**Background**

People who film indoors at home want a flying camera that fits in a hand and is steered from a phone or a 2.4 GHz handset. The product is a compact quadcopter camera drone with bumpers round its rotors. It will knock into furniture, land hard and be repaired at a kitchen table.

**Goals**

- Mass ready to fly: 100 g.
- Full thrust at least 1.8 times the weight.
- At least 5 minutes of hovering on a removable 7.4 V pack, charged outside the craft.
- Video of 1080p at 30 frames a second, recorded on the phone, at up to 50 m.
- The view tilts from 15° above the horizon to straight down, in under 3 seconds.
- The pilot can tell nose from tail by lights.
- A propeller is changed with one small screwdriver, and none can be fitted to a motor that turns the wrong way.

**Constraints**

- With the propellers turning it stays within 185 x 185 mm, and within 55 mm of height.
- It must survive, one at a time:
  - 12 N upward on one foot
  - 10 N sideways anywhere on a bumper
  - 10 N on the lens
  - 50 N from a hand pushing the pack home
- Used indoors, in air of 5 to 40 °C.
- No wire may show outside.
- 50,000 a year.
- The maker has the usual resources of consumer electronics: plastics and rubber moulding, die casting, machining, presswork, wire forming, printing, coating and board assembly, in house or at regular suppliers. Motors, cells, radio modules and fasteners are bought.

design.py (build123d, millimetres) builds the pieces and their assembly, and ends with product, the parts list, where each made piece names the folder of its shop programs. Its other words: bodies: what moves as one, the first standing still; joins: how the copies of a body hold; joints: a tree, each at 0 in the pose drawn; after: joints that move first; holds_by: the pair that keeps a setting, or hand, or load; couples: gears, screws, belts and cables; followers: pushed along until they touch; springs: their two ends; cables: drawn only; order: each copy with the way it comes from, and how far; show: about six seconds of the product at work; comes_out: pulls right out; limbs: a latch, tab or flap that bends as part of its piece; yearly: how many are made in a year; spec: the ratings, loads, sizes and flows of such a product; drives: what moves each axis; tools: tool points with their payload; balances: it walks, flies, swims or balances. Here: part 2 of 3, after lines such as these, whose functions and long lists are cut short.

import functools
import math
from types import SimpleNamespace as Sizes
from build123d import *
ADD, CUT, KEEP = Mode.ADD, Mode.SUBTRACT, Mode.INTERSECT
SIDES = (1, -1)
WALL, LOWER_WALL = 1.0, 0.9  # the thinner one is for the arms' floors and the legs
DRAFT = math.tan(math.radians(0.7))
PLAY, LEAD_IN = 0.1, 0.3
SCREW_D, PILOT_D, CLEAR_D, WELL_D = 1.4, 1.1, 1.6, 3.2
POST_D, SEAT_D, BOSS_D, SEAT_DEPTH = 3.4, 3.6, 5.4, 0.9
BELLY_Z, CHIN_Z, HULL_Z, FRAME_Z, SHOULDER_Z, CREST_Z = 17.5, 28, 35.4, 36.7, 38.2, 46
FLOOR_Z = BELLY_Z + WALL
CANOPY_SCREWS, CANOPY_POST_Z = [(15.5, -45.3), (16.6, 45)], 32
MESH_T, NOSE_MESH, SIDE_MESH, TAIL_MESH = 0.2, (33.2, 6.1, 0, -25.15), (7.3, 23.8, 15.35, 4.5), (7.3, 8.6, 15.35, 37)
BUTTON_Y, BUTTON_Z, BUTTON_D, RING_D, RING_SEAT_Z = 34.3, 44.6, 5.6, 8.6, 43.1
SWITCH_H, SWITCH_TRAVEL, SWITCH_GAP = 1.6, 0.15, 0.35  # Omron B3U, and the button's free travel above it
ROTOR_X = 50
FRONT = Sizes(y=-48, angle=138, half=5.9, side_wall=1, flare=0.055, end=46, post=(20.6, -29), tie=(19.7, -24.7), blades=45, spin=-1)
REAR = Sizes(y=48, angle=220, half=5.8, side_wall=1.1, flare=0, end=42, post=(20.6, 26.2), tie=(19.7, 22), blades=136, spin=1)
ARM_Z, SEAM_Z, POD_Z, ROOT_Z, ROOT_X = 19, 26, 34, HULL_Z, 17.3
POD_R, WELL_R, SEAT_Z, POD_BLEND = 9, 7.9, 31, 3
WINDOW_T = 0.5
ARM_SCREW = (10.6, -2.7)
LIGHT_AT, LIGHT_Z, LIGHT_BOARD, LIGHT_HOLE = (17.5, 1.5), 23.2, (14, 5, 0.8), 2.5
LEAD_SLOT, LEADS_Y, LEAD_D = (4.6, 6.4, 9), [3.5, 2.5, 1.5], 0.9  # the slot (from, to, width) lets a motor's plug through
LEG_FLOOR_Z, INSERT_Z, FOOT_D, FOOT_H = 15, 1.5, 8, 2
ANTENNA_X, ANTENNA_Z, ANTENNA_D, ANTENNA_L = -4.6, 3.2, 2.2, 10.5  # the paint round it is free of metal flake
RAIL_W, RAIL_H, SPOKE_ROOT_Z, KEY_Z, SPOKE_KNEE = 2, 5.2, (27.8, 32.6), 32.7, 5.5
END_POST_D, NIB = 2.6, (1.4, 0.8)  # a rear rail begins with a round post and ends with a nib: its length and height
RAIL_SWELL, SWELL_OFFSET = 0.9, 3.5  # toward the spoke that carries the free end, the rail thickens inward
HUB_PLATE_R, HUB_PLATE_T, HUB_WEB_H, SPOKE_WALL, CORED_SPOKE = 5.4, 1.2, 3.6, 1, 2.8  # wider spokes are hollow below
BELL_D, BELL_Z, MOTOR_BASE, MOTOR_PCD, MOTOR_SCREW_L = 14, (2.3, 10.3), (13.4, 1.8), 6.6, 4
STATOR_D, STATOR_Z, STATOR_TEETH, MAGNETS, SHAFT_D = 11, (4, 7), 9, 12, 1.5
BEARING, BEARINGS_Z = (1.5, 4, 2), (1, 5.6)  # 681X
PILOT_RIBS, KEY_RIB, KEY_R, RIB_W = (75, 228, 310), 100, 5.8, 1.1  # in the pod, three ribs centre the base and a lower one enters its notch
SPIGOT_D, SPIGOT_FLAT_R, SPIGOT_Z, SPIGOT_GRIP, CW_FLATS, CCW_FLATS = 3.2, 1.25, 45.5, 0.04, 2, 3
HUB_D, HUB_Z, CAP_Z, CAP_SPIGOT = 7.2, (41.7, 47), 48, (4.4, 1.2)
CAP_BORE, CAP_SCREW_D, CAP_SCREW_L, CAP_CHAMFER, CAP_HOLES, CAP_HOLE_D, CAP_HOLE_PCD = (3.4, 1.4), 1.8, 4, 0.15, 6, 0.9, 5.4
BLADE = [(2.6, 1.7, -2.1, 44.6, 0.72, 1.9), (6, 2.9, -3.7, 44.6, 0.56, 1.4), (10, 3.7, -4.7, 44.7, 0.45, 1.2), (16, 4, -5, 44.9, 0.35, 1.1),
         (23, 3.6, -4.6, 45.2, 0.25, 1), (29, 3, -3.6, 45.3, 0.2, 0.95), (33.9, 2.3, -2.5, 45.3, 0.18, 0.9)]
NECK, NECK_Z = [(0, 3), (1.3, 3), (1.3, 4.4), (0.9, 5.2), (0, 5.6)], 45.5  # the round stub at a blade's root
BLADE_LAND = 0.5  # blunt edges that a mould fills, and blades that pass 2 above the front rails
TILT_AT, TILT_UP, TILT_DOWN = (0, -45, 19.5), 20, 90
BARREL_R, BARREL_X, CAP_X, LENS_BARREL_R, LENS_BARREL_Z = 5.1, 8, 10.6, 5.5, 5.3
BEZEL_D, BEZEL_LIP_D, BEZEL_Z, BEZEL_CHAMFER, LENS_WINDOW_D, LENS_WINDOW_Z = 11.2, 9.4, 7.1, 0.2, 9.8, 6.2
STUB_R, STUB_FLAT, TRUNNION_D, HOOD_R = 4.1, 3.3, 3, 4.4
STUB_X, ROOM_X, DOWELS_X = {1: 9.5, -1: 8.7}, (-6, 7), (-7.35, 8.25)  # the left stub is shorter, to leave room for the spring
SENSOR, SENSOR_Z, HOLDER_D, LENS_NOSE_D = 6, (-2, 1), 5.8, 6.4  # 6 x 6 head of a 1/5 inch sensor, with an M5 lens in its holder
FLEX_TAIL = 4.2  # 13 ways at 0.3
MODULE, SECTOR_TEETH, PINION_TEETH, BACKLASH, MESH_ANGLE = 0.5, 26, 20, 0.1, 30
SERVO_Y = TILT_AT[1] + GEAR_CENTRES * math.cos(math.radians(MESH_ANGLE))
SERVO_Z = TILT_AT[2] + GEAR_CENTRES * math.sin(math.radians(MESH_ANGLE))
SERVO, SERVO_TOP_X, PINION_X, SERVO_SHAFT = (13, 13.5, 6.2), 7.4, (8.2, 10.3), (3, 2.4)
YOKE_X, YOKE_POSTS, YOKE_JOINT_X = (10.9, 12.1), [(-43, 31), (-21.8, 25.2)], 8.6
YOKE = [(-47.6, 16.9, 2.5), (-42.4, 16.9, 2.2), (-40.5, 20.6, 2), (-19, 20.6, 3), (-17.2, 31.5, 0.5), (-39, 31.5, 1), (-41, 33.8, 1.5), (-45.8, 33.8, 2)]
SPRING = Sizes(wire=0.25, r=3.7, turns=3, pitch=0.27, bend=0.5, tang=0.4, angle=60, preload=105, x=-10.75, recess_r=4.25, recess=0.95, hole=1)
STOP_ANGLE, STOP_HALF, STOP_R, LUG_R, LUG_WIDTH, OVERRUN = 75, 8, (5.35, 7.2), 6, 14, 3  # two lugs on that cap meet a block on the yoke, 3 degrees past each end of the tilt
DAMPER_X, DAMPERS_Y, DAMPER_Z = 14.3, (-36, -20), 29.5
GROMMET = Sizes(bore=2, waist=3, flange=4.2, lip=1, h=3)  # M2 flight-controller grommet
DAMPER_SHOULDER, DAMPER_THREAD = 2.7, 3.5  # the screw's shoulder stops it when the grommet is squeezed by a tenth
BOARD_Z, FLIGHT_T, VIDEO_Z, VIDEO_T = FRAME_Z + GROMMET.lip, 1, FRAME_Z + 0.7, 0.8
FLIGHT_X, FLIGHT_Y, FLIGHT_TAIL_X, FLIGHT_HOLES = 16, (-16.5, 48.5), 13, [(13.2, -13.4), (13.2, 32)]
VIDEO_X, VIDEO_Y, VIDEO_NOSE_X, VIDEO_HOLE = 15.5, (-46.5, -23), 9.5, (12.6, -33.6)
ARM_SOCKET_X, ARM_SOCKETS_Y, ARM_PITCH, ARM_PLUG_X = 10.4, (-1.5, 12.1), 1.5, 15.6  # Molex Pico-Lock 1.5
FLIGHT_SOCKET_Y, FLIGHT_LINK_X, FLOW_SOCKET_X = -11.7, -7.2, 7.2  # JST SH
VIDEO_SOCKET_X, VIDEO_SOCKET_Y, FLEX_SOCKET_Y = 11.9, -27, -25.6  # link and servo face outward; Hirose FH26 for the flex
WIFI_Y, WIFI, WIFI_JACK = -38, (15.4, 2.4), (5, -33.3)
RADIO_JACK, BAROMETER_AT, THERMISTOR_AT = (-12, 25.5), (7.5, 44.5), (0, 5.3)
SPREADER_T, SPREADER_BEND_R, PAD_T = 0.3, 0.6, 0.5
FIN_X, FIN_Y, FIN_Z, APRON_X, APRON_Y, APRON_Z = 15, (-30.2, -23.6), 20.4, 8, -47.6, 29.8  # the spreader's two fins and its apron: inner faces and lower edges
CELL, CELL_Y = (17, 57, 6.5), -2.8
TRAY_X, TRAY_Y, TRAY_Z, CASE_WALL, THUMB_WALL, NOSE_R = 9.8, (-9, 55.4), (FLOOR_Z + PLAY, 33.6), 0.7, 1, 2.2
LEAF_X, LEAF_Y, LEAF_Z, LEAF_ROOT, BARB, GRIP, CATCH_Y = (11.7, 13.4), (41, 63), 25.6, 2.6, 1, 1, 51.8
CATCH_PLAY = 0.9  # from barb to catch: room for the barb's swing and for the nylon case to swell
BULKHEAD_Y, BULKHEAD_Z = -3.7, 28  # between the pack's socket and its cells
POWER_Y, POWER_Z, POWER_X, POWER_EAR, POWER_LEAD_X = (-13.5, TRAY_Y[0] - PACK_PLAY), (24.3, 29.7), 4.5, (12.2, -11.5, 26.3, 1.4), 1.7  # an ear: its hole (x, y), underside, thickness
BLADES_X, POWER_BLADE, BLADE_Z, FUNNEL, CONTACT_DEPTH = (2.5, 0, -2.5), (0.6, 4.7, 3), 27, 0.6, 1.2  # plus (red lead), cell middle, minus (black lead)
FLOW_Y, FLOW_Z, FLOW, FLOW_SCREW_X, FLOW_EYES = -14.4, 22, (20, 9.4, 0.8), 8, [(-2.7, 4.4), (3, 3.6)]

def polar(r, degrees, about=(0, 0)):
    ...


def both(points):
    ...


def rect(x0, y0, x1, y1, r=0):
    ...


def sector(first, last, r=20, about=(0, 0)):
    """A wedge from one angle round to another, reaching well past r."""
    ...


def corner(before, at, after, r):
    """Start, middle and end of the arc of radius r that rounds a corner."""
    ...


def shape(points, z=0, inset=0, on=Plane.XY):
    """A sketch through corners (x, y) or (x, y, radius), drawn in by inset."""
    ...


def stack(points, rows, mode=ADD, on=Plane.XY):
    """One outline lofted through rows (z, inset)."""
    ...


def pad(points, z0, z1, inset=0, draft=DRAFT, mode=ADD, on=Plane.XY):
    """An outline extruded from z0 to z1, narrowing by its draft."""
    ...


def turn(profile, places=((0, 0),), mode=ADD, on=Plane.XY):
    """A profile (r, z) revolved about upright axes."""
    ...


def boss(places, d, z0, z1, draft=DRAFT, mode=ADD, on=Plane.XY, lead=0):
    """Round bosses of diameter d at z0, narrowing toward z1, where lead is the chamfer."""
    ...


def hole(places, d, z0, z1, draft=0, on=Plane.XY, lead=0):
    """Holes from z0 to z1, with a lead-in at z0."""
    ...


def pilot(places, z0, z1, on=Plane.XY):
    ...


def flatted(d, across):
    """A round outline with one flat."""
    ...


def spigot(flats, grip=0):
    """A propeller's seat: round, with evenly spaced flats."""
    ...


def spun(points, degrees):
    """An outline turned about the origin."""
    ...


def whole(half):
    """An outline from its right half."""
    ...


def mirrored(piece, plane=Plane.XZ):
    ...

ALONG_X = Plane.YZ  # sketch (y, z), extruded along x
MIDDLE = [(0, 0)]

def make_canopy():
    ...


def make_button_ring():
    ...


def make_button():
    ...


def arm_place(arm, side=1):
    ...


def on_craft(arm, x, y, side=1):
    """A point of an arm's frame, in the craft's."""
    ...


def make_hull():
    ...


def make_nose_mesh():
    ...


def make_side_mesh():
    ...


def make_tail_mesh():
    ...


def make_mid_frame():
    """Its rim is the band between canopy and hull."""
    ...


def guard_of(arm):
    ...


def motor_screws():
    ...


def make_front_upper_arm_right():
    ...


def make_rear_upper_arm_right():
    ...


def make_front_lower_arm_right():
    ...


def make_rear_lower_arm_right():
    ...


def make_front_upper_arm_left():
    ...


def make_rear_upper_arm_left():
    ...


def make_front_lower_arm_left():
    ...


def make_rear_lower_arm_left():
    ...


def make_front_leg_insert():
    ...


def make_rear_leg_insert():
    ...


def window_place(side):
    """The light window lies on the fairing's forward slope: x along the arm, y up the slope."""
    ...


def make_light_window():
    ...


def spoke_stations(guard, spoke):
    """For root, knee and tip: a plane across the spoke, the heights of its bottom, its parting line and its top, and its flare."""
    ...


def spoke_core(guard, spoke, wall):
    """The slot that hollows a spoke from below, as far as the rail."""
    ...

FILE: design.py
def guard(arm):
    sizes, plate = guard_of(arm), (SEAT_Z - WALL - HUB_PLATE_T, SEAT_Z - WALL)
    r, z0, z1 = sizes.r, sizes.z, sizes.z + RAIL_H
    with BuildPart() as inside:  # two circles, a little apart, give the rail's inner face
        boss([sizes.centre], 2 * (r - RAIL_W + 0.07), z1 + 1, z0 - 1)
        boss([polar(-SWELL_OFFSET, sizes.swell, sizes.centre)], 2 * (r - RAIL_W - RAIL_SWELL + SWELL_OFFSET + 0.07), z1 + 1, z0 - 1, mode=KEEP)
    with BuildPart() as rail:  # it runs under the blades
        turn([(0, z0), (r, z0), (r - 0.07, z1 - 0.6), (r - 0.6, z1), (0, z1)], [sizes.centre])
        add(inside.part, mode=CUT)
        pad(sector(*sizes.arc, r, sizes.centre), z0, z1, mode=KEEP)
        if arm is REAR:
            boss([polar(r - RAIL_W / 2, sizes.arc[0], sizes.centre)], END_POST_D, z0, z1 - 0.1, lead=0.5)
            end, (length, height) = Plane((*sizes.centre, 0), x_dir=(*polar(1, sizes.arc[1] + 90), 0), z_dir=(*polar(1, sizes.arc[1]), 0)), NIB
            pad([(-length, z1 - 0.2), (-0.1, z1 - 0.2), (-0.15, z1 + height), (-0.6, z1 + height)], r - RAIL_W + 0.15, r - 0.6, draft=0, on=end)
    with BuildPart() as spokes:
        for spoke in sizes.spokes:
            w = spoke[2] / 2
            loft([shape([(w - 0.15, low), (w + flare, mid), (w + flare - 0.15, top), (0.15 - w - flare, top), (-w - flare, mid), (0.15 - w, low)], on=plane)
                  for plane, low, mid, top, flare in spoke_stations(sizes, spoke)], ruled=True)
            if spoke[2] > CORED_SPOKE:
                add(spoke_core(sizes, spoke, SPOKE_WALL), mode=CUT)
        turn([(0, z0 - 10), (r - 0.7, z0 - 10), (r - 0.25, z0), (r - 0.7, z1), (0, z1)], [sizes.centre], KEEP)
        hole(MIDDLE, 2 * POD_R + PLAY, SEAM_Z, z1)
    with BuildPart() as keys:
        turn([(WELL_R + 0.2, SEAM_Z + PLAY), (POD_R + 0.08, SEAM_Z + PLAY), (POD_R + 0.14, plate[0]), (POD_R + 0.08, KEY_Z), (WELL_R + 0.2, KEY_Z), (WELL_R + 0.1, plate[0])])
        gaps = [(sizes.spokes[0][0][1], sizes.spokes[1][0][0]), (sizes.spokes[1][0][1], 180), (180, sizes.spokes[0][0][0] + 360)]
        for first, last in gaps:
            stack(sector(first, last, 12), [(SEAM_Z, -0.06), (plate[0], -0.02), (KEY_Z + 1, -0.09)], CUT)
    with BuildPart() as piece:
        boss(MIDDLE, 2 * HUB_PLATE_R, *plate, 0)  # hub plate under the motor's seat
        for (first, last), *_ in sizes.spokes:
            middle = (first + last) / 2
            pad([polar(4, middle - 25), polar(WELL_R + 0.7, middle - 12), polar(WELL_R + 0.7, middle + 12), polar(4, middle + 25)], plate[1], plate[1] - HUB_WEB_H)
        add(keys.part)
        add(spokes.part)
        add(rail.part)
        hole(spun(motor_screws(), arm.angle), CLEAR_D, plate[1], SEAM_Z)
        hole(spun(motor_screws(), arm.angle), WELL_D, plate[0], SEAM_Z)
        hole(MIDDLE, 3, plate[1], plate[0])
        pad(spun(rect(LEAD_SLOT[0] - 0.6, -4.5, 8, 4.5), arm.angle), plate[1], plate[0], draft=0, mode=CUT)
    return piece.part


@functools.cache
def make_front_guard_right():
    return guard(FRONT)


@functools.cache
def make_rear_guard_right():
    return guard(REAR)


def make_front_guard_left():
    return mirrored(make_front_guard_right(), Plane.YZ)


def make_rear_guard_left():
    return mirrored(make_rear_guard_right(), Plane.YZ)


# ---------------------------------------------------------------- rotors

def blade_edges(row):
    """Trailing and leading edge (y, z) of a blade's row."""
    _, lead, trail, z, slope, _ = row
    return [(y, z + slope * (y - (lead + trail) / 2)) for y in (trail, lead)]


def blade_section(row):
    (y0, z0), (y1, z1) = blade_edges(row)
    x, thick, land = row[0], row[5], BLADE_LAND / 2
    at = lambda share, up: Vector(x, y0 + (y1 - y0) * share, z0 + (z1 - z0) * share + up)
    back = Edge.make_spline([at(0, land), at(0.25, 0.58 * thick), at(0.6, 0.75 * thick), at(0.87, 0.56 * thick), at(1, land)], parameters=[0, 0.25, 0.6, 0.87, 1])
    face = Edge.make_spline([at(1, -land), at(0.8, -0.28 * thick), at(0.4, -0.26 * thick), at(0, -land)], parameters=[0, 0.2, 0.6, 1])
    return Face(Wire([back, Edge.make_line(at(1, land), at(1, -land)), face, Edge.make_line(at(0, -land), at(0, land))]))


def propeller(flats):
    """It turns anticlockwise, seen from above."""
    (z0, z1), r, seat = HUB_Z, HUB_D / 2, HUB_Z[1] - CAP_SPIGOT[1] - PLAY
    with BuildPart() as piece:
        turn([(0, z0), (r - 0.04, z0), (r, BLADE[0][3]), (r - 0.03, z1), (0, z1)])
        for angle in (0, 180):
            loft([blade_section(row).rotate(Axis.Z, angle) for row in BLADE])
            turn(NECK, [(0, NECK_Z)], on=ALONG_X.rotated((0, 0, angle)))
        hole(MIDDLE, CAP_SPIGOT[0] + PLAY, z1, seat, lead=LEAD_IN)
        extrude(spigot(flats, SPIGOT_GRIP).moved(Location((0, 0, z0))), seat - z0, mode=CUT)
        turn([(0, z0), (SPIGOT_D / 2 + LEAD_IN, z0), (SPIGOT_FLAT_R - 0.2, z0 + 0.85), (0, z0 + 0.85)], mode=CUT)
    return piece.part


@functools.cache
def make_propeller_ccw():
    return propeller(CCW_FLATS)


@functools.cache
def make_propeller_cw():
    return mirrored(propeller(CW_FLATS))


CAP_T = CAP_Z - HUB_Z[1]


def cap_holes():
    return [polar(CAP_HOLE_PCD / 2, 360 * k / CAP_HOLES) for k in range(CAP_HOLES)]


@functools.cache
def make_hub_cap():
    """The origin lies in its top face."""
    r, s, end = HUB_D / 2, CAP_SPIGOT[0] / 2, -CAP_T - CAP_SPIGOT[1]
    with BuildPart() as cap:
        turn([(0, 0), (r - CAP_CHAMFER, 0), (r, -CAP_CHAMFER), (r, -CAP_T), (s, -CAP_T), (s, end + LEAD_IN), (s - LEAD_IN, end), (0, end)])
        hole(MIDDLE, CAP_BORE[0], 0, -CAP_BORE[1])
        hole(MIDDLE, CAP_SCREW_D, 0, end)
        hole(cap_holes(), CAP_HOLE_D, 0, -CAP_T)
    return cap.part


MOTOR_TUBE_R = 2.5


def make_motor_base():
    (d, h), tube, seat = MOTOR_BASE, MOTOR_TUBE_R, BEARING[1] / 2
    low, high = BEARINGS_Z[0] + BEARING[2], BEARINGS_Z[1]
    with BuildPart() as base:
        turn([(seat, 0), (d / 2 - 0.3, 0), (d / 2, 0.3), (d / 2, h), (tube, h), (tube, high + BEARING[2]), (seat, high + BEARING[2]), (seat, high), (seat - 0.4, high), (seat - 0.4, low), (seat, low)])
        hole(motor_screws(), 1.4, 0, h)
        for side in SIDES:  # a notch for the key of either hand of arm
            pad(spun(rect(KEY_R - PLAY, -(RIB_W + PLAY) / 2, d, (RIB_W + PLAY) / 2), side * KEY_RIB), 0, h, draft=0, mode=CUT)
    return base.part


def make_motor_stator():
    with BuildPart() as stator:
        with BuildSketch(Plane.XY.offset(STATOR_Z[0])):
            Circle(STATOR_D / 2)
            Circle(STATOR_D / 2 - 0.45, mode=CUT)
            with PolarLocations(STATOR_D / 2, STATOR_TEETH, 180 / STATOR_TEETH):
                Rectangle(2, 0.8, mode=CUT)
            with PolarLocations(4, STATOR_TEETH):
                Rectangle(2.4, 0.9)
            Circle(MOTOR_TUBE_R + 0.55)
            Circle(MOTOR_TUBE_R, mode=CUT)
        extrude(amount=STATOR_Z[1] - STATOR_Z[0])
    return stator.part


def make_motor_winding():
    z0, z1 = STATOR_Z
    with BuildPart() as coil:
        loft([shape(rect(-w, z0 - h, w, z1 + h, w - 0.15), x, on=ALONG_X) for x, w, h in ((3.1, 0.95, 0.8), (4.2, 1.4, 1.4), (4.8, 1.3, 1.2))], ruled=True)
        pad(rect(-0.45, z0, 0.45, z1), 3, 5, draft=0, mode=CUT, on=ALONG_X)
    with BuildPart() as winding:
        with PolarLocations(0, STATOR_TEETH):
            add(coil.part)
        turn([(3.5, z0 - 1.4), (4.3, z0 - 1.4), (4.3, z0 - 0.6), (3.5, z0 - 0.6)])  # star point and links
    return winding.part


def make_motor_bearing():
    bore, d, h = BEARING
    with BuildPart() as bearing:
        turn([(bore / 2 + 0.015, 0), (d / 2, 0), (d / 2, h), (d / 2 - 0.35, h), (d / 2 - 0.35, h - 0.1), (bore / 2 + 0.35, h - 0.1), (bore / 2 + 0.35, h), (bore / 2 + 0.015, h)])
    return bearing.part


def motor_bell(flats):
    """Bell, shaft, clip and the propeller's spigot, tapped M1.6."""
    r, (z0, z1), s, seat, top = BELL_D / 2, BELL_Z, SHAFT_D / 2, HUB_Z[0] - SEAT_Z, SPIGOT_Z - SEAT_Z
    with BuildPart() as bell:
        turn([(r - 0.5, z0), (r, z0), (r, z1 - 0.4), (r - 0.4, z1), (r - 0.9, z1), (r - 1.1, z1 - 0.3), (r - 1.1, z1 - 1.6), (r - 0.5, z1 - 1.6)])
        turn([(0, 0.3), (s, 0.3), (s, 0.6), (s + 0.6, 0.6), (s + 0.6, 0.95), (s, 0.95), (s, 7.65), (s + 0.35, 7.65), (s + 0.35, 8.2), (2.4, 8.2), (HUB_D / 2 - 0.1, 9.4), (HUB_D / 2 - 0.1, seat), (0, seat)])
        with BuildSketch(Plane.XY.offset(z1 - 1.5)):
            with PolarLocations(4.5, 4, 45):
                Rectangle(3.6, 0.7)
        extrude(amount=0.7)
        extrude(spigot(flats).moved(Location((0, 0, seat))), top - seat)
        hole(MIDDLE, 1.6, top, seat - 0.2)
    return bell.part


def make_motor_magnets():
    r, (z0, z1) = BELL_D / 2 - 0.5, STATOR_Z
    with BuildPart() as magnets:
        turn([(STATOR_D / 2 + 0.2, z0 - 0.3), (r, z0 - 0.3), (r, z1 + 0.3), (STATOR_D / 2 + 0.2, z1 + 0.3)])
        with PolarLocations(STATOR_D / 2 + 0.4, MAGNETS):
            Box(0.9, 0.5, 20, mode=CUT)
    return magnets.part


# ---------------------------------------------------------------- camera

def half_barrel(side):
    """Half of the camera's cross barrel with the stubs for its caps: side 1 in front of the tilt axis, -1 behind it."""
    x = BARREL_X - 0.05
    end = lambda s: [(r, s * along) for r, along in ((0, STUB_X[s]), (STUB_R - LEAD_IN, STUB_X[s]), (STUB_R, STUB_X[s] - LEAD_IN), (STUB_R, x), (BARREL_R - 0.15, x), (BARREL_R, x - 0.15))]
    turn(end(-1) + end(1)[::-1], on=ALONG_X)
    split(bisect_by=Plane.XY, keep=Keep.TOP if side > 0 else Keep.BOTTOM)


def barrel_room(inset=WALL):
    x0, x1 = ROOM_X[0] - WALL + inset, ROOM_X[1] + WALL - inset
    with BuildPart() as room:
        turn([(0, x0 - 0.05), (BARREL_R - inset, x0 + 0.05), (BARREL_R - inset, x1 - 0.05), (0, x1 + 0.05)], on=ALONG_X)
    return room.part


CAMERA_DOWELS = [(x, 0) for x in DOWELS_X]


@functools.cache
def make_camera_front():
    with BuildPart() as front:
        half_barrel(1)
        boss(MIDDLE, 2 * LENS_BARREL_R, 0, LENS_BARREL_Z)
        add(barrel_room(), mode=CUT)
        hole(MIDDLE, 2 * HOOD_R + 0.2, 0, LENS_BARREL_Z, DRAFT)
        hole(CAMERA_DOWELS, 1.3, 0, 1.5, lead=0.1)
    return front.part


@functools.cache
def make_camera_back():
    s, slot = SENSOR / 2 + PLAY, FLEX_TAIL / 2 + PLAY
    with BuildPart() as room:
        add(barrel_room())
        for side in SIDES:
            pad(rect(side * (slot + 0.1), -5, side * (s + 1.3), 5), -5, -0.3, mode=CUT)
        stack(rect(-s, -s, s, s), [(SENSOR_Z[0], 0), (-0.3 - LEAD_IN, 0), (-0.3, -LEAD_IN), (1, -LEAD_IN)])
    with BuildPart() as back:
        half_barrel(-1)
        add(room.part, mode=CUT)
        for side in SIDES:
            pad(rect(side * (BARREL_X - 0.05), -5, side * (STUB_X[side] + 1), 5), -STUB_FLAT, -6, draft=0, mode=CUT)  # flats that key the caps
        pad(rect(-slot, -0.55, slot, 0.55), -3, -6, draft=0, mode=CUT)
        boss(CAMERA_DOWELS, 1.2, 0, 1.2, lead=LEAD_IN)
    return back.part


def gear_outline(teeth, numbers, phase):
    """The flanks of involute teeth (20 degrees), one list of points a flank; tooth 0 points to phase."""
    pitch, pressure = MODULE * teeth / 2, math.radians(20)
    base, root, tip = pitch * math.cos(pressure), pitch - 1.25 * MODULE, pitch + MODULE
    involute = lambda a: math.tan(a) - a
    half = lambda r: math.degrees((math.pi * MODULE / 2 - BACKLASH / 2) / (2 * pitch) + involute(pressure) - involute(math.acos(min(1, base / r))))
    radii = [root, base + 0.03, pitch, (pitch + tip) / 2, tip]
    return [[polar(r, phase + 360 * k / teeth + way * half(r)) for r in radii[::-way]] for k in numbers for way in (-1, 1)]


def gear_sketch(flanks, z, closed_through=()):
    points = [[Vector(*p, z) for p in flank] for flank in flanks] + [[Vector(*p, z)] for p in closed_through]
    edges = []
    for flank, following in zip(points, points[1:] + points[:1]):
        edges += [Edge.make_spline(flank)] if len(flank) > 1 else []
        edges.append(Edge.make_line(flank[-1], following[0]))
    return Face(Wire(edges))


def cap_body():
    """Along z from the barrel's end; y is the line of sight."""
    h, shoulder, end, r = CAP_X - BARREL_X, YOKE_X[0] - PLAY - BARREL_X, YOKE_X[1] - BARREL_X, TRUNNION_D / 2
    turn([(0, 0.05), (BARREL_R - 0.15, 0.05), (BARREL_R, 0.2), (BARREL_R, h - 0.3), (BARREL_R - 0.3, h), (r + 0.6, h), (r + 0.6, shoulder), (r, shoulder), (r, end - LEAD_IN), (r - LEAD_IN, end), (0, end)])


def cap_socket(side):
    """The flatted bore that takes the barrel's stub"""
    extrude(flatted(2 * STUB_R + PLAY, STUB_R + STUB_FLAT + PLAY).rotate(Axis.Z, 180), STUB_X[side] - BARREL_X + PLAY, dir=(0, 0, 1), mode=CUT)


def on_left_cap(angle):
    """An angle about the tilt axis, from the tail upward, in the left cap's own frame."""
    return 270 - TILT_UP - angle


def spring_tang(end):
    """Where a tang stands, as an angle about the tilt axis and a radius: -1 in the yoke, 1 in the cap."""
    return SPRING.angle + end * math.degrees(math.atan2(SPRING.bend, SPRING.r)), math.hypot(SPRING.r, SPRING.bend)


@functools.cache
def make_camera_cap():
    h, (angle, r) = CAP_X - BARREL_X, spring_tang(1)
    lugs = (STOP_ANGLE + STOP_HALF + OVERRUN, STOP_ANGLE - STOP_HALF - OVERRUN - TILT_UP - TILT_DOWN - LUG_WIDTH)
    with BuildPart() as cap:
        cap_body()
        for first in lugs:
            pad([*MIDDLE, polar(LUG_R, on_left_cap(first)), polar(LUG_R, on_left_cap(first + LUG_WIDTH))], 0.2, h - 0.3, draft=0)
        cap_socket(-1)
        turn([(TRUNNION_D / 2 + 0.6, h), (SPRING.recess_r, h), (SPRING.recess_r, h - SPRING.recess), (TRUNNION_D / 2 + 0.6, h - SPRING.recess)], mode=CUT)
        hole([polar(r, on_left_cap(angle))], SPRING.hole, h, 0)
    return cap.part


@functools.cache
def make_camera_gear_cap():
    with BuildPart() as cap:
        cap_body()
        flanks = gear_outline(SECTOR_TEETH, range(-8, 2), MESH_ANGLE + TILT_UP - 90)  # the sector on the camera's back
        extrude(gear_sketch(flanks, 0.2, MIDDLE), CAP_X - BARREL_X - 0.5, dir=(0, 0, 1))
        cap_socket(1)
    return cap.part


def spring_path():
    """About z, from the yoke's tang through the coils to the cap's."""
    s = SPRING
    coil = Edge.make_helix(s.pitch, s.turns * s.pitch, s.r)
    ends = []
    for at_, way in ((0, -1), (1, 1)):
        start, along = coil @ at_, (coil % at_) * way
        up = (Vector(0, 0, way) - along * along.Z * way).normalized()
        knee = start + (along + up) * s.bend
        ends.append([Edge.make_tangent_arc(start, along, knee), Edge.make_line(knee, knee + up * s.tang)])
    return Wire([*ends[0], coil, *ends[1]]), ends[0][1] @ 1, ends[1][1] @ 1


@functools.cache
def make_tilt_spring():
    path, *_ = spring_path()
    with BuildPart() as spring:
        for edge in path.edges():
            sweep(Face(Wire.make_circle(SPRING.wire / 2, Plane(edge @ 0, z_dir=edge % 0))), edge, is_frenet=True)
    return spring.part


@functools.cache
def make_lens_hood():
    r, bore, z = LENS_WINDOW_D / 2, LENS_NOSE_D / 2 + 0.15, LENS_BARREL_Z
    with BuildPart() as hood:
        turn([(bore, 3.2), (HOOD_R - 0.2, 3.2), (HOOD_R, 3.4), (HOOD_R, z), (r, z), (r, LENS_WINDOW_Z), (3.8, LENS_WINDOW_Z), (2.8, 5.5), (2.8, 5.1), (bore, 5.1)])
    return hood.part


@functools.cache
def make_lens_window():
    with BuildPart() as window:
        with BuildSketch():
            Circle(LENS_WINDOW_D / 2)
        extrude(amount=WINDOW_T)
    return window.part


BEZEL_H, BEZEL_BORE = BEZEL_Z - LENS_BARREL_Z, (LENS_WINDOW_D + 2 * PLAY, LENS_WINDOW_Z + WINDOW_T - LENS_BARREL_Z)


@functools.cache
def make_bezel():
    """The origin lies in its rear face."""
    r, (bore, depth) = BEZEL_D / 2, BEZEL_BORE
    with BuildPart() as bezel:
        turn([(bore / 2, 0), (r, 0), (r, BEZEL_H - BEZEL_CHAMFER), (r - BEZEL_CHAMFER, BEZEL_H), (BEZEL_LIP_D / 2, BEZEL_H), (BEZEL_LIP_D / 2, depth), (bore / 2, depth)])
    return bezel.part


def make_camera_module():
    with BuildPart() as module:
        pad(rect(-SENSOR / 2, -SENSOR / 2, SENSOR / 2, SENSOR / 2, 0.4), *SENSOR_Z, draft=0)
        turn([(0, SENSOR_Z[1]), (HOLDER_D / 2, SENSOR_Z[1]), (HOLDER_D / 2, 3), (LENS_NOSE_D / 2, 3), (LENS_NOSE_D / 2, 5.1), (2.6, 5.1), (1.4, 4.7), (0, 4.7)])
    return module.part


def make_camera_lens():
    with BuildPart() as lens:
        turn([(0, 4.7), (1.35, 4.7), (1.35, 4.9), (0.9, 5.2), (0.4, 5.33), (0, 5.35)])
    return lens.part


def servo_outline(grow=0, r=0.6):
    _, length, width = SERVO
    return rect(SERVO_Y - width / 2 - grow, SERVO_Z - width / 2 - grow, SERVO_Y - width / 2 + length + grow, SERVO_Z + width / 2 + grow, r)


def yoke_side(side):
    """A side plate with its trunnion bore and two forked ears for the dampers."""
    x0, x1, z, slot = side * YOKE_X[0], side * YOKE_X[1], DAMPER_Z + GROMMET.lip, GROMMET.waist / 2
    pad(YOKE, x0, x1, on=ALONG_X)
    for y in DAMPERS_Y:
        pad(rect(x1 - side * 0.5, y - 2.6, side * (DAMPER_X + 2), y + 2.6, 0.4), z, z + GROMMET.h - 2 * GROMMET.lip, draft=0)
        pad([(side * (DAMPER_X - slot), y - slot, slot - 0.01), (side * (DAMPER_X + 3), y - slot), (side * (DAMPER_X + 3), y + slot), (side * (DAMPER_X - slot), y + slot, slot - 0.01)], z, z + 2, draft=0, mode=CUT)
    hole([TILT_AT[1:]], TRUNNION_D + PLAY, x0, x1, on=ALONG_X, lead=0.15)


@functools.cache
def make_yoke_left():
    x0, seat, mouth = -YOKE_X[0], SERVO_TOP_X - SERVO[0], -1.5
    with BuildPart() as yoke:
        yoke_side(-1)
        boss(YOKE_POSTS, POST_D + 0.5, x0, YOKE_JOINT_X + SEAT_DEPTH, on=ALONG_X, lead=LEAD_IN)
        pad(servo_outline(1.15, 1.6), x0, mouth, on=ALONG_X)  # the servo's pocket
        stack(servo_outline(0.15), [(mouth, -LEAD_IN), (mouth - 0.6, 0), (seat, (mouth - seat) * DRAFT)], CUT, ALONG_X)
        pad([polar(r, STOP_ANGLE + way * STOP_HALF, TILT_AT[1:]) for r, way in zip(STOP_R + STOP_R[::-1], (1, 1, -1, -1))], x0, x0 + 2.2, draft=0, on=ALONG_X)  # the tilt's stop
        hole([polar(*spring_tang(-1)[::-1], TILT_AT[1:])], SPRING.hole, x0, -YOKE_X[1], on=ALONG_X)
        pad(servo_outline(-0.2), -YOKE_X[1], seat, -0.1, mode=CUT, on=ALONG_X)
        hole(YOKE_POSTS, 2, -YOKE_X[1], -2, DRAFT, ALONG_X)
        pilot(YOKE_POSTS, YOKE_JOINT_X + SEAT_DEPTH, YOKE_JOINT_X - 3.8, ALONG_X)
    return yoke.part


@functools.cache
def make_yoke_right():
    (x0, x1), web = YOKE_X, YOKE_JOINT_X + SEAT_DEPTH
    with BuildPart() as yoke:
        yoke_side(1)
        boss(YOKE_POSTS, BOSS_D - 0.2, x0, YOKE_JOINT_X, on=ALONG_X)
        pad(rect(SERVO_Y + 6.6, SERVO_Z - 2, SERVO_Y + 7.8, SERVO_Z + 2), x0, SERVO_TOP_X, on=ALONG_X)  # holds the servo down on its seat
        hole(YOKE_POSTS, SEAT_D, YOKE_JOINT_X, web, on=ALONG_X, lead=0.2)
        hole(YOKE_POSTS, WELL_D, x1, web + WALL, on=ALONG_X)
        hole(YOKE_POSTS, CLEAR_D, web, web + WALL, on=ALONG_X)
        hole([(SERVO_Y, SERVO_Z)], 6, x0, x1, on=ALONG_X)
    return yoke.part


@functools.cache
def make_pinion():
    h, (d, flat) = PINION_X[1] - PINION_X[0], SERVO_SHAFT
    with BuildPart() as pinion:
        extrude(gear_sketch(gear_outline(PINION_TEETH, range(PINION_TEETH), 180 + MESH_ANGLE + 180 / PINION_TEETH), 0), h, dir=(0, 0, 1))
        extrude(flatted(d + 0.05, flat + 0.05), h - 0.9, mode=CUT)
        turn([(0, 0), (d / 2 + LEAD_IN, 0), (flat - d / 2 - 0.1, 0.4), (0, 0.4)], mode=CUT)
        hole(MIDDLE, CLEAR_D, h, 0)
    return pinion.part


def make_servo():
    with BuildPart() as servo:
        pad(servo_outline(), SERVO_TOP_X - SERVO[0], SERVO_TOP_X, draft=0, on=ALONG_X)
        hole([(SERVO_Y, SERVO_Z)], SERVO_SHAFT[0] + 0.06, SERVO_TOP_X, SERVO_TOP_X - 3, on=ALONG_X)
    return servo.part


def make_servo_output():
    top, below = PINION_X[1] - PINION_X[0] - 0.9, SERVO_TOP_X - PINION_X[0] - 2.95
    with BuildPart() as output:
        boss(MIDDLE, SERVO_SHAFT[0], below, top, 0, lead=0.2)
        block(-2, SERVO_SHAFT[1] - SERVO_SHAFT[0] / 2, 2, 2, 0, top, CUT)
        hole(MIDDLE, PILOT_D, top, top - 3.8)
    return output.part


# ---------------------------------------------------------------- boards, plugs and battery

def flight_outline():
    (y0, y1), x = FLIGHT_Y, FLIGHT_X
    return whole([(x, y0, 2), (x, 36, 2), (FLIGHT_TAIL_X, 41, 2), (FLIGHT_TAIL_X, y1, 2)])


def video_outline():
    (y0, y1), x = VIDEO_Y, VIDEO_X
    return whole([(VIDEO_NOSE_X, y0, 1), (x, y0 + 6, 2), (x, y1, 0.6)])


def light_outline():
    length, width, _ = LIGHT_BOARD
    return rect(-LIGHT_HOLE, -width / 2, length - LIGHT_HOLE, width / 2, 0.5)


@functools.cache
def make_flight_board():
    with BuildPart() as board:
        pad(flight_outline(), 0, FLIGHT_T, draft=0)
        hole(both(FLIGHT_HOLES), GROMMET.waist, 0, FLIGHT_T)
    return board.part


@functools.cache
def make_video_board():
    with BuildPart() as board:
        pad(video_outline(), 0, VIDEO_T, draft=0)
        hole(both([VIDEO_HOLE]), CLEAR_D, 0, VIDEO_T)
    return board.part


@functools.cache
def make_light_board():
    with BuildPart() as board:
        pad(light_outline(), 0, LIGHT_BOARD[2], draft=0)
        hole(MIDDLE, CLEAR_D, 0, LIGHT_BOARD[2])
    return board.part


def spreader_outline(fin=0, apron=0):
    """The flat plate up to its bends; with the lengths of fins and apron, the blank."""
    x, y, (y0, y1) = FIN_X - SPREADER_BEND_R, APRON_Y + SPREADER_BEND_R, FIN_Y
    return whole([(APRON_X, y - apron), (APRON_X, y + 0.6), (VIDEO_NOSE_X + 1, y + 0.6, 1), (16, -40, 2), (16, y0 - 0.8, 0.5), (x - 0.6, y0 - 0.8), (x - 0.6, y0), (x + fin, y0), (x + fin, y1)])


SPREADER_HOLE_D = POST_D + 0.2
THERMAL_PAD = rect(-10, WIFI_Y - 6.5, 10, WIFI_Y + 7, 1)
FOAM, FOAM_T = rect(-2.5, -2.5, 2.5, 2.5, 0.5), 3  # stuck to the board by its rim; the barometer sinks a third into it


@functools.cache
def make_heat_spreader():
    """Its fins hang over the nose vents, and its apron in the camera's bay."""
    t, r = SPREADER_T, SPREADER_BEND_R
    flange = lambda at_, way, z: [(at_ - way * (r + 0.3), 0), (at_, 0, r), (at_, z - FRAME_Z), (at_ + way * t, z - FRAME_Z), (at_ + way * t, t, r + t), (at_ - way * (r + 0.3), t)]
    with BuildPart() as plate:
        pad(spreader_outline(), 0, t, draft=0)
        for side in SIDES:
            pad(flange(side * FIN_X, side, FIN_Z), -FIN_Y[0], -FIN_Y[1], draft=0, on=Plane.XZ)
        pad(flange(APRON_Y, -1, APRON_Z), -APRON_X, APRON_X, draft=0, on=ALONG_X)
        hole(both([VIDEO_HOLE]), SPREADER_HOLE_D, 0, t)
    return plate.part

@functools.cache
def make_thermal_pad():
    with BuildPart() as soft:
        pad(THERMAL_PAD, 0, PAD_T, draft=0)
    return soft.part


@functools.cache
def make_barometer_foam():
    with BuildPart() as foam:
        pad(FOAM, 0, FOAM_T, draft=0)
    return foam.part


def block(x0, y0, x1, y1, z0, z1, mode=ADD):
    pad(rect(x0, y0, x1, y1), z0, z1, draft=0, mode=mode)


# Sockets stand on z = 0 with the mouth toward -y: (width, back, mouth, height, plug width, plug height, plug's end)
ARM_SOCKET = (11.3, 2.8, -3.35, 2, 8.6, 1.4, ARM_SOCKET_X - ARM_PLUG_X)
PLUG_GRIP = 0.02
SH4_SOCKET, SH3_SOCKET = (6, 1.7, -2.6, 2.9, 4.8, 2, -4.3), (5, 1.7, -2.6, 2.9, 3.8, 2, -4.3)


def socket(sizes):
    width, back, mouth, height, w, h, _ = sizes
    with BuildPart() as body:
        block(-width / 2, mouth, width / 2, back, 0, height)
        block(-w / 2, mouth, w / 2, back - 1.2, (height - h) / 2, (height + h) / 2, CUT)
        block(w / 2 - 1, mouth, w / 2, back - 1.2, (height - h) / 2, (height - h) / 2 + 0.3)  # key
    return body.part


def plug(sizes):
    _, back, _, height, w, h, end = sizes
    with BuildPart() as body:
        block(-w / 2 - PLUG_GRIP, end, w / 2 + PLUG_GRIP, back - 1.2, (height - h) / 2, (height + h) / 2)
        block(w / 2 - 1, end, w, back - 1.2, (height - h) / 2, (height - h) / 2 + 0.3, CUT)
    return body.part


def make_flex_socket():
    with BuildPart() as body:
        block(-2.7, -1.6, 2.7, 1.6, 0, 1)
        block(-FLEX_TAIL / 2, -1.6, FLEX_TAIL / 2, 0.4, 0.3, 0.7, CUT)
    return body.part


# Coaxial jacks: the barrel's diameter and height, and the top of the mated plug, above the barrel's foot
U_FL, W_FL = Sizes(d=2, h=0.9, top=2), Sizes(d=1.4, h=0.85, top=1.55)
RADIO_JACK_Z, WIFI_JACK_Z, COAX_D = 0.35, 0.8, 0.8


def make_wifi_module():
    s, h = WIFI[0] / 2, WIFI[1]
    x, y = WIFI_JACK[0], WIFI_JACK[1] - WIFI_Y
    with BuildPart() as module:
        block(-s, -s, s, s, 0, WIFI_JACK_Z)
        block(0.5 - s, 0.5 - s, s - 0.5, s - 0.5, WIFI_JACK_Z, h)
        block(x - 2.3, y - 2.3, s, s, WIFI_JACK_Z, h, CUT)
        boss([(x, y)], W_FL.d, WIFI_JACK_Z, WIFI_JACK_Z + W_FL.h, 0)
    return module.part


def make_radio_jack():
    with BuildPart() as jack:
        block(-1.3, -1.3, 1.3, 1.3, 0, RADIO_JACK_Z)
        boss(MIDDLE, U_FL.d, RADIO_JACK_Z, RADIO_JACK_Z + U_FL.h, 0)
    return jack.part


def coax_plug(jack):
    with BuildPart() as body:
        boss(MIDDLE, 1.4 * jack.d, 0.3, jack.top, 0)
        block(0, -0.6, 3, 0.6, jack.top - COAX_D, jack.top)
        hole(MIDDLE, jack.d - 2 * PLUG_GRIP, 0.3, jack.h)
    return body.part


def make_antenna():
    with BuildPart() as helix:
        boss(MIDDLE, ANTENNA_D, 0, ANTENNA_L, 0, lead=0.4)
    return helix.part


def make_barometer():
    with BuildPart() as sensor:
        block(-1, -1.25, 1, 1.25, 0, 0.95)
    return sensor.part


def make_thermistor():
    with BuildPart() as sensor:
        block(-0.8, -0.4, 0.8, 0.4, 0, 0.8)
    return sensor.part


def make_switch():
    with BuildPart() as case:
        block(-1.5, -1.25, 1.5, 1.25, 0, 1.2)
        hole(MIDDLE, 1.56, 1.2, 0.5)
    return case.part


def make_switch_plunger():
    with BuildPart() as plunger:
        boss(MIDDLE, 1.5, 0.5 + SWITCH_TRAVEL, SWITCH_H, 0)
    return plunger.part


def make_flow_module():
    length, width, t = FLOW
    with BuildPart() as module:
        pad(rect(-length / 2, -width / 2, length / 2, width / 2, 1), 0, t, draft=0)
        for x, d in FLOW_EYES:
            boss([(x, 0)], d, 0, FLOOR_Z - FLOW_Z - 0.3, 0, lead=0.3)
        block(-3, -2, 2, 2, t, t + 0.9)
        hole(both([(FLOW_SCREW_X, 0)]), CLEAR_D, 0, t)
    return module.part


def tray_outline(inset=0, tail=None):
    y0, y1 = TRAY_Y[0] + inset, TRAY_Y[1] - (tail or inset)
    return whole([(TRAY_X - inset, y0, NOSE_R - inset), (TRAY_X - inset, y1, 1.2 - inset)])


def power_notch():
    return rect(-POWER_X, TRAY_Y[0] - 1, POWER_X, TRAY_Y[0] + 2)


@functools.cache
def make_battery_tray():
    (z0, z1), (x0, x1), (y0, y1), catch = TRAY_Z, LEAF_X, LEAF_Y, CATCH_Y - CATCH_PLAY
    leaf = [(TRAY_X - 0.4, y0 - LEAF_ROOT), (x1, y0 - 0.8, 1), (x1, catch - 3.2), (x1 + BARB, catch - 0.5), (x1 + BARB, catch), (x1, catch),
            (x1, y1 - 2.2), (x1 + GRIP, y1 - 1.6), (x1 + GRIP, y1, 0.4), (x0 + 0.7, y1, 0.4), (x0, catch), (x0, y0, 0.7), (TRAY_X - 0.4, y0)]
    with BuildPart() as room:
        pad(tray_outline(CASE_WALL, THUMB_WALL), z1, z0 + CASE_WALL)
        pad(rect(-TRAY_X, BULKHEAD_Y, TRAY_X, BULKHEAD_Y + CASE_WALL + 0.1), z0, BULKHEAD_Z, draft=0.009, mode=CUT)
    with BuildPart() as tray:
        stack(tray_outline(), [(z1, 0), (z0 + 0.4, (z1 - z0) * DRAFT), (z0, 0.55)])
        for side in SIDES:  # spring leaves with a barb; the fingers squeeze their ends and pull on the ribs there
            pad([(side * p[0], *p[1:]) for p in leaf], z1, LEAF_Z, -0.05)
        add(room.part, mode=CUT)
        pad(power_notch(), POWER_Z[0], z1 + 1, -0.05, -DRAFT, CUT)
    return tray.part


@functools.cache
def make_battery_lid():
    z, w = TRAY_Z[1], CASE_WALL + PLAY
    lip = lambda r: rect(w - TRAY_X, TRAY_Y[0] + 5.4, TRAY_X - w, TRAY_Y[1] - THUMB_WALL - PLAY, r)
    with BuildPart() as lid:
        stack(tray_outline(), [(z, 0), (z + CASE_WALL - LEAD_IN, 0), (z + CASE_WALL, LEAD_IN)])
        pad(lip(0.6), z, z - 0.6)
        pad(lip(0.3), z - 0.6, z, CASE_WALL, mode=CUT)
    return lid.part


def make_battery_cell():
    with BuildPart() as cell:
        pad(rect(-CELL[0] / 2, 0, CELL[0] / 2, CELL[2], 1.2), 0, -CELL[1], draft=0, on=Plane.XZ)
    return cell.part


def power_blades(rows, mode):
    """Three blades, or their slots, through rows (y, inset)."""
    t, _, h = POWER_BLADE
    for x in BLADES_X:
        stack(rect(x - t / 2, BLADE_Z - h / 2, x + t / 2, BLADE_Z + h / 2), [(-y, inset) for y, inset in rows], mode, Plane.XZ)


def make_battery_socket():
    """On the pack's protection board, shut in between the case's nose and its bulkhead. Its contacts lie deep behind three funnels."""
    y, (z0, z1) = TRAY_Y[0], TRAY_Z
    with BuildPart() as body:
        block(-POWER_X, y, POWER_X, y + 1, POWER_Z[0], z1)
        block(-7, y + 0.9, 7, BULKHEAD_Y, z0 + CASE_WALL, z1)
        for side in SIDES:  # the cells' tabs, folded over the bulkhead
            block(side * 2, BULKHEAD_Y, side * 5, CELL_Y, BULKHEAD_Z + 0.4, BULKHEAD_Z + 0.7)
            block(side * 2, CELL_Y - 0.1, side * 5, CELL_Y, z0 + CASE_WALL + CELL[2] / 2, BULKHEAD_Z + 0.4)
        power_blades([(y, -FUNNEL), (y + FUNNEL, -0.15), (y + CONTACT_DEPTH, 0), (y + POWER_BLADE[1] + 0.2, 0)], CUT)
    return body.part


def make_battery_plug():
    """The craft's half, dead while the pack is out: three pointed blades, and two ears in line with them."""
    (y0, y1), (x, y, z, t), tip = POWER_Y, POWER_EAR, POWER_Y[1] + POWER_BLADE[1]
    with BuildPart() as body:
        block(-POWER_X, y0, POWER_X, y1, *POWER_Z)
        pad(rect(-x - 2, y0, x + 2, y1, 1), z, z + t, draft=0)
        power_blades([(y1, 0), (tip - 0.6, 0), (tip, 0.2)], ADD)
        hole(both([(x, y)]), CLEAR_D, z, z + t)
    return body.part


# ---------------------------------------------------------------- small bought parts

def screw(d, length, head, height, pointed=True, shoulder=0):
    """A pan-head screw with a cross recess, the shank toward -z."""
    r, tip = d / 2, -length - shoulder
    shank = [(0.15, tip), (r, tip + 0.8 * d)] if pointed else [(r - 0.2, tip), (r, tip + 0.2)]
    step = [(r, -shoulder), (GROMMET.bore / 2, -shoulder), (GROMMET.bore / 2, 0)] if shoulder else [(r, 0)]
    with BuildPart() as body:
        turn([(0, tip), *shank, *step, (head / 2, 0), (head / 2, 0.5 * height), (0.43 * head, 0.82 * height), (0.3 * head, height), (0, height)])
        for a, b in ((0.5 * d, 0.12 * d), (0.12 * d, 0.5 * d)):
            block(-a, -b, a, b, 0.4 * height, height, CUT)
    return body.part


def make_grommet():
    g = GROMMET
    with BuildPart() as grommet:
        turn([(g.bore / 2, 0), (g.flange / 2 - 0.2, 0), (g.flange / 2, 0.2), (g.flange / 2, g.lip), (g.waist / 2, g.lip), (g.waist / 2, g.h - g.lip), (g.flange / 2, g.h - g.lip), (g.flange / 2, g.h - 0.2), (g.flange / 2 - 0.2, g.h), (g.bore / 2, g.h)])
    return grommet.part


def make_foot():
    with BuildPart() as foot:
        turn([(0, 0), (FOOT_D / 2, 0), (FOOT_D / 2, -FOOT_H + 0.65), (FOOT_D / 2 - 0.65, -FOOT_H), (0, -FOOT_H)])
    return foot.part


# ---------------------------------------------------------------- places

CORNERS = [(FRONT, 1), (FRONT, -1), (REAR, 1), (REAR, -1)]
CORNER_NAMES = ["front right", "front left", "rear right", "rear left"]  # as seen from the nose
FLIGHT_TOP, VIDEO_TOP = BOARD_Z + FLIGHT_T, VIDEO_Z + VIDEO_T
WEB_TOP = SEAM_Z + SEAT_DEPTH + WALL
HOME, UPSIDE_DOWN = Location(), Location((0, 0, 0), (180, 0, 0))
CAMERA = Location(TILT_AT, (90 - TILT_UP, 0, 0))
SERVO_AXIS = Plane.YZ.location
PINION = Location((PINION_X[0], SERVO_Y, SERVO_Z)) * SERVO_AXIS
TILT_SPRING = Location((SPRING.x, *TILT_AT[1:])) * SERVO_AXIS * Location((0, 0, 0), (0, 0, SPRING.angle))


def at(x, y, z, angle=0):
    return Location((x, y, z), (0, 0, angle))


def in_arm(arm, side, xy, z, angle=0):
    return arm_place(arm, side) * at(xy[0], side * xy[1], z, side * angle)


def rotor_place(arm, side, z=0):
    return at(side * ROTOR_X, arm.y, z, arm.blades if side > 0 else 180 - arm.blades)


def motor_place(arm, side, z=0):
    return in_arm(arm, side, (0, 0), SEAT_Z + z)


def cap_place(side):
    return CAMERA * Plane((side * BARREL_X, 0, 0), x_dir=(0, side, 0), z_dir=(side, 0, 0)).location


ARM_SOCKETS = [at(side * ARM_SOCKET_X, ARM_SOCKETS_Y[arm is REAR], FLIGHT_TOP, side * 90) for arm, side in CORNERS]
SIGNAL_SOCKETS = [at(FLIGHT_LINK_X, FLIGHT_SOCKET_Y, FLIGHT_TOP), at(FLOW_SOCKET_X, FLIGHT_SOCKET_Y, FLIGHT_TOP), at(-VIDEO_SOCKET_X, VIDEO_SOCKET_Y, VIDEO_TOP, -90)]
SERVO_SOCKET = at(VIDEO_SOCKET_X, VIDEO_SOCKET_Y, VIDEO_TOP, 90)
GROMMETS = [(x, y, FRAME_Z) for x, y in both(FLIGHT_HOLES)] + [(x, y, DAMPER_Z) for x, y in both([(DAMPER_X, y) for y in DAMPERS_Y])]

if __name__ == "__main__":
    front_insert, rear_insert, window, foot, antenna, light = make_front_leg_insert(), make_rear_leg_insert(), make_light_window(), make_foot(), make_antenna(), make_light_board()
    base, stator, winding, bearing, magnets = make_motor_base(), make_motor_stator(), make_motor_winding(), make_motor_bearing(), make_motor_magnets()
    clockwise_bell, anticlockwise_bell = motor_bell(CW_FLATS), motor_bell(CCW_FLATS)
    clockwise, anticlockwise, cap, grommet, cell = make_propeller_cw(), make_propeller_ccw(), make_hub_cap(), make_grommet(), make_battery_cell()
    arm_socket, arm_plug, signal_socket, signal_plug = socket(ARM_SOCKET), plug(ARM_SOCKET), socket(SH4_SOCKET), plug(SH4_SOCKET)
    screw_4, screw_5, screw_6 = (screw(SCREW_D, length, 2.7, 1.16) for length in (4, 5, 6))
    motor_screw, propeller_screw, damper_screw = screw(1.4, MOTOR_SCREW_L, 2.6, 0.9, False), screw(1.6, CAP_SCREW_L, 3.2, 1.3, False), screw(SCREW_D, DAMPER_THREAD, 3.6, 0.9, shoulder=DAMPER_SHOULDER)
    assembly = Compound(children=[
        HOME * make_hull(),  # Hull-1
        at(*NOSE_MESH[2:], FLOOR_Z) * make_nose_mesh(),  # Nose mesh-1
        *[at(side * SIDE_MESH[2], SIDE_MESH[3], FLOOR_Z) * make_side_mesh() for side in SIDES],  # Side mesh
        *[at(side * TAIL_MESH[2], TAIL_MESH[3], FLOOR_Z) * make_tail_mesh() for side in SIDES],  # Tail mesh
        HOME * make_mid_frame(),  # Mid frame-1
        HOME * make_canopy(),  # Canopy-1
        at(0, BUTTON_Y, 0) * make_button_ring(),  # Button ring-1
        at(0, BUTTON_Y, 0) * make_button(),  # Button-1
        arm_place(FRONT, 1) * make_front_upper_arm_right(),  # Front right upper arm-1
        arm_place(FRONT, -1) * make_front_upper_arm_left(),  # Front left upper arm-1
        arm_place(REAR, 1) * make_rear_upper_arm_right(),  # Rear right upper arm-1
        arm_place(REAR, -1) * make_rear_upper_arm_left(),  # Rear left upper arm-1
        arm_place(FRONT, 1) * make_front_lower_arm_right(),  # Front right lower arm-1
        arm_place(FRONT, -1) * make_front_lower_arm_left(),  # Front left lower arm-1
        arm_place(REAR, 1) * make_rear_lower_arm_right(),  # Rear right lower arm-1
        arm_place(REAR, -1) * make_rear_lower_arm_left(),  # Rear left lower arm-1
        at(ROTOR_X, FRONT.y, 0) * make_front_guard_right(),  # Front right guard-1
        at(-ROTOR_X, FRONT.y, 0) * make_front_guard_left(),  # Front left guard-1
        at(ROTOR_X, REAR.y, 0) * make_rear_guard_right(),  # Rear right guard-1
        at(-ROTOR_X, REAR.y, 0) * make_rear_guard_left(),  # Rear left guard-1
        *[arm_place(FRONT, side) * front_insert for side in SIDES],  # Front leg insert
        *[arm_place(REAR, side) * rear_insert for side in SIDES],  # Rear leg insert
        *[window_place(side) * window for side in SIDES],  # Light window
        *[in_arm(*c, (0, 0), FOOT_H) * foot for c in CORNERS],  # Foot
        *[in_arm(FRONT, side, (ANTENNA_X, 0), ANTENNA_Z) * antenna for side in SIDES],  # Antenna
        *[in_arm(FRONT, side, LIGHT_AT, LIGHT_Z) * light for side in SIDES],  # Front light board
        *[in_arm(REAR, side, LIGHT_AT, LIGHT_Z) * light for side in SIDES],  # Rear light board
        *[motor_place(*c) * base for c in CORNERS],  # Motor base
        *[motor_place(*c) * stator for c in CORNERS],  # Motor stator
        *[motor_place(*c) * winding for c in CORNERS],  # Motor winding
        *[motor_place(*c, z) * bearing for c in CORNERS for z in BEARINGS_Z],  # Motor bearing
        *[rotor_place(arm, side, SEAT_Z) * clockwise_bell for arm, side in CORNERS if arm.spin * side < 0],  # Clockwise motor bell
        *[rotor_place(arm, side, SEAT_Z) * anticlockwise_bell for arm, side in CORNERS if arm.spin * side > 0],  # Anticlockwise motor bell
        *[rotor_place(*c, SEAT_Z) * magnets for c in CORNERS],  # Motor magnets
        *[rotor_place(arm, side) * clockwise for arm, side in CORNERS if arm.spin * side < 0],  # Clockwise propeller
        *[rotor_place(arm, side) * anticlockwise for arm, side in CORNERS if arm.spin * side > 0],  # Anticlockwise propeller
        *[at(side * ROTOR_X, arm.y, CAP_Z, 30) * cap for arm, side in CORNERS],  # Hub cap
        CAMERA * make_camera_front(),  # Camera front-1
        CAMERA * make_camera_back(),  # Camera back-1
        cap_place(-1) * make_camera_cap(),  # Camera cap-1
        cap_place(1) * make_camera_gear_cap(),  # Camera gear cap-1
        CAMERA * make_lens_hood(),  # Lens hood-1
        CAMERA * at(0, 0, LENS_WINDOW_Z) * make_lens_window(),  # Lens window-1
        CAMERA * at(0, 0, LENS_BARREL_Z) * make_bezel(),  # Bezel-1
        CAMERA * make_camera_module(),  # Camera module-1
        CAMERA * make_camera_lens(),  # Camera lens-1
        TILT_SPRING * make_tilt_spring(),  # Tilt spring-1
        HOME * make_yoke_left(),  # Left yoke-1
        HOME * make_yoke_right(),  # Right yoke-1
        HOME * make_servo(),  # Servo-1
        PINION * make_servo_output(),  # Servo output-1
        PINION * make_pinion(),  # Pinion-1
        at(0, 0, BOARD_Z) * make_flight_board(),  # Flight board-1
        at(0, 0, VIDEO_Z) * make_video_board(),  # Video board-1
        at(0, 0, FRAME_Z) * make_heat_spreader(),  # Heat spreader-1
        at(0, 0, VIDEO_Z - PAD_T) * make_thermal_pad(),  # Thermal pad-1
        at(0, WIFI_Y, VIDEO_TOP) * make_wifi_module(),  # Wifi module-1
        at(*RADIO_JACK, FLIGHT_TOP) * make_radio_jack(),  # Radio jack-1
        at(*BAROMETER_AT, FLIGHT_TOP) * make_barometer(),  # Barometer-1
        at(*THERMISTOR_AT, FLIGHT_TOP) * make_thermistor(),  # Thermistor-1
        at(*BAROMETER_AT, FLIGHT_TOP) * make_barometer_foam(),  # Barometer foam-1
        at(0, BUTTON_Y, FLIGHT_TOP) * make_switch(),  # Switch-1
        at(0, BUTTON_Y, FLIGHT_TOP) * make_switch_plunger(),  # Switch plunger-1
        *[place * arm_socket for place in ARM_SOCKETS],  # Arm socket
        *[place * arm_plug for place in ARM_SOCKETS],  # Arm plug
        *[place * signal_socket for place in SIGNAL_SOCKETS],  # Signal socket
        *[place * signal_plug for place in SIGNAL_SOCKETS],  # Signal plug
        SERVO_SOCKET * socket(SH3_SOCKET),  # Servo socket-1
        SERVO_SOCKET * plug(SH3_SOCKET),  # Servo plug-1
        at(0, FLEX_SOCKET_Y, VIDEO_TOP, 180) * make_flex_socket(),  # Flex socket-1
        at(*WIFI_JACK, VIDEO_TOP + WIFI_JACK_Z, 90) * coax_plug(W_FL),  # Wifi plug-1
        at(*RADIO_JACK, FLIGHT_TOP + RADIO_JACK_Z, -90) * coax_plug(U_FL),  # Radio plug-1
        at(0, FLOW_Y, FLOW_Z) * make_flow_module(),  # Flow module-1
        HOME * make_battery_tray(),  # Battery tray-1
        HOME * make_battery_lid(),  # Battery lid-1
        *[at(0, CELL_Y, TRAY_Z[0] + CASE_WALL + k * CELL[2]) * cell for k in range(2)],  # Battery cell
        HOME * make_battery_plug(),  # Battery plug-1
        HOME * make_battery_socket(),  # Battery socket-1
        *[at(*p) * grommet for p in GROMMETS],  # Grommet
        *[at(x, y, z + DAMPER_SHOULDER) * damper_screw for x, y, z in GROMMETS],  # Damper screw
        *[in_arm(*c, p, SEAT_Z - WALL - HUB_PLATE_T) * UPSIDE_DOWN * motor_screw for c in CORNERS for p in motor_screws()],  # Motor screw
        *[rotor_place(*c, CAP_Z - CAP_BORE[1]) * propeller_screw for c in CORNERS],  # Propeller screw
        *[in_arm(*c, ARM_SCREW, WEB_TOP) * screw_5 for c in CORNERS],  # Arm screw
        *[at(side * arm.post[0], arm.post[1], WEB_TOP) * screw_5 for arm, side in CORNERS],  # Root screw
        *[at(side * arm.tie[0], arm.tie[1], FRAME_Z) * screw_5 for arm, side in CORNERS],  # Frame screw
        *[in_arm(*c, (0, 0), LEG_FLOOR_Z + WALL) * screw_5 for c in CORNERS],  # Leg screw
        *[in_arm(*c, LIGHT_AT, LIGHT_Z + LIGHT_BOARD[2]) * screw_4 for c in CORNERS],  # Light screw
        *[Location((YOKE_JOINT_X + SEAT_DEPTH + WALL, y, z)) * SERVO_AXIS * screw_5 for y, z in YOKE_POSTS],  # Yoke screw
        PINION * at(0, 0, PINION_X[1] - PINION_X[0]) * screw_4,  # Pinion screw-1
        *[at(x, y, VIDEO_TOP) * screw_4 for x, y in both([VIDEO_HOLE])],  # Video screw
        *[at(x, FLOW_Y, FLOW_Z + FLOW[2]) * screw_4 for x in (FLOW_SCREW_X, -FLOW_SCREW_X)],  # Flow screw
        *[at(x, y, sum(POWER_EAR[2:])) * screw_5 for x, y in both([POWER_EAR[:2]])],  # Plug screw
        *[at(x, y, CANOPY_POST_Z - WALL) * UPSIDE_DOWN * screw_6 for x, y in both(CANOPY_SCREWS)],  # Canopy screw
    ])


# ---------------------------------------------------------------- cables

def cable(d, colour, points, first="frame"):
    """A lead along straight runs through points, each corner bent at a little over three diameters."""
    p = [Vector(*q) for q in points]
    through = [(p[0], p[1] - p[0])]
    for before, here, after in zip(p, p[1:], p[2:]):
        start, _, end = corner(before, here, after, 3.1 * d)
        through += [(start, here - before), (end, after - here)]
    through.append((p[-1], p[-1] - p[-2]))
    numbers = lambda v: [round(c, 3) for c in v]
    return {"d": d, "finish": colour + " rubber", "through": [[first if k < 2 else "frame", numbers(q), numbers(way.normalized())] for k, (q, way) in enumerate(through)]}


def through_root(arm, side, y, lane, z):
    """From an arm's hollow, y beside its middle, out of its root into the gallery at x = lane."""
    cos, sin = polar(1, arm.angle)
    return (*on_craft(arm, (lane - ROTOR_X + y * sin) / cos, y, side), z)
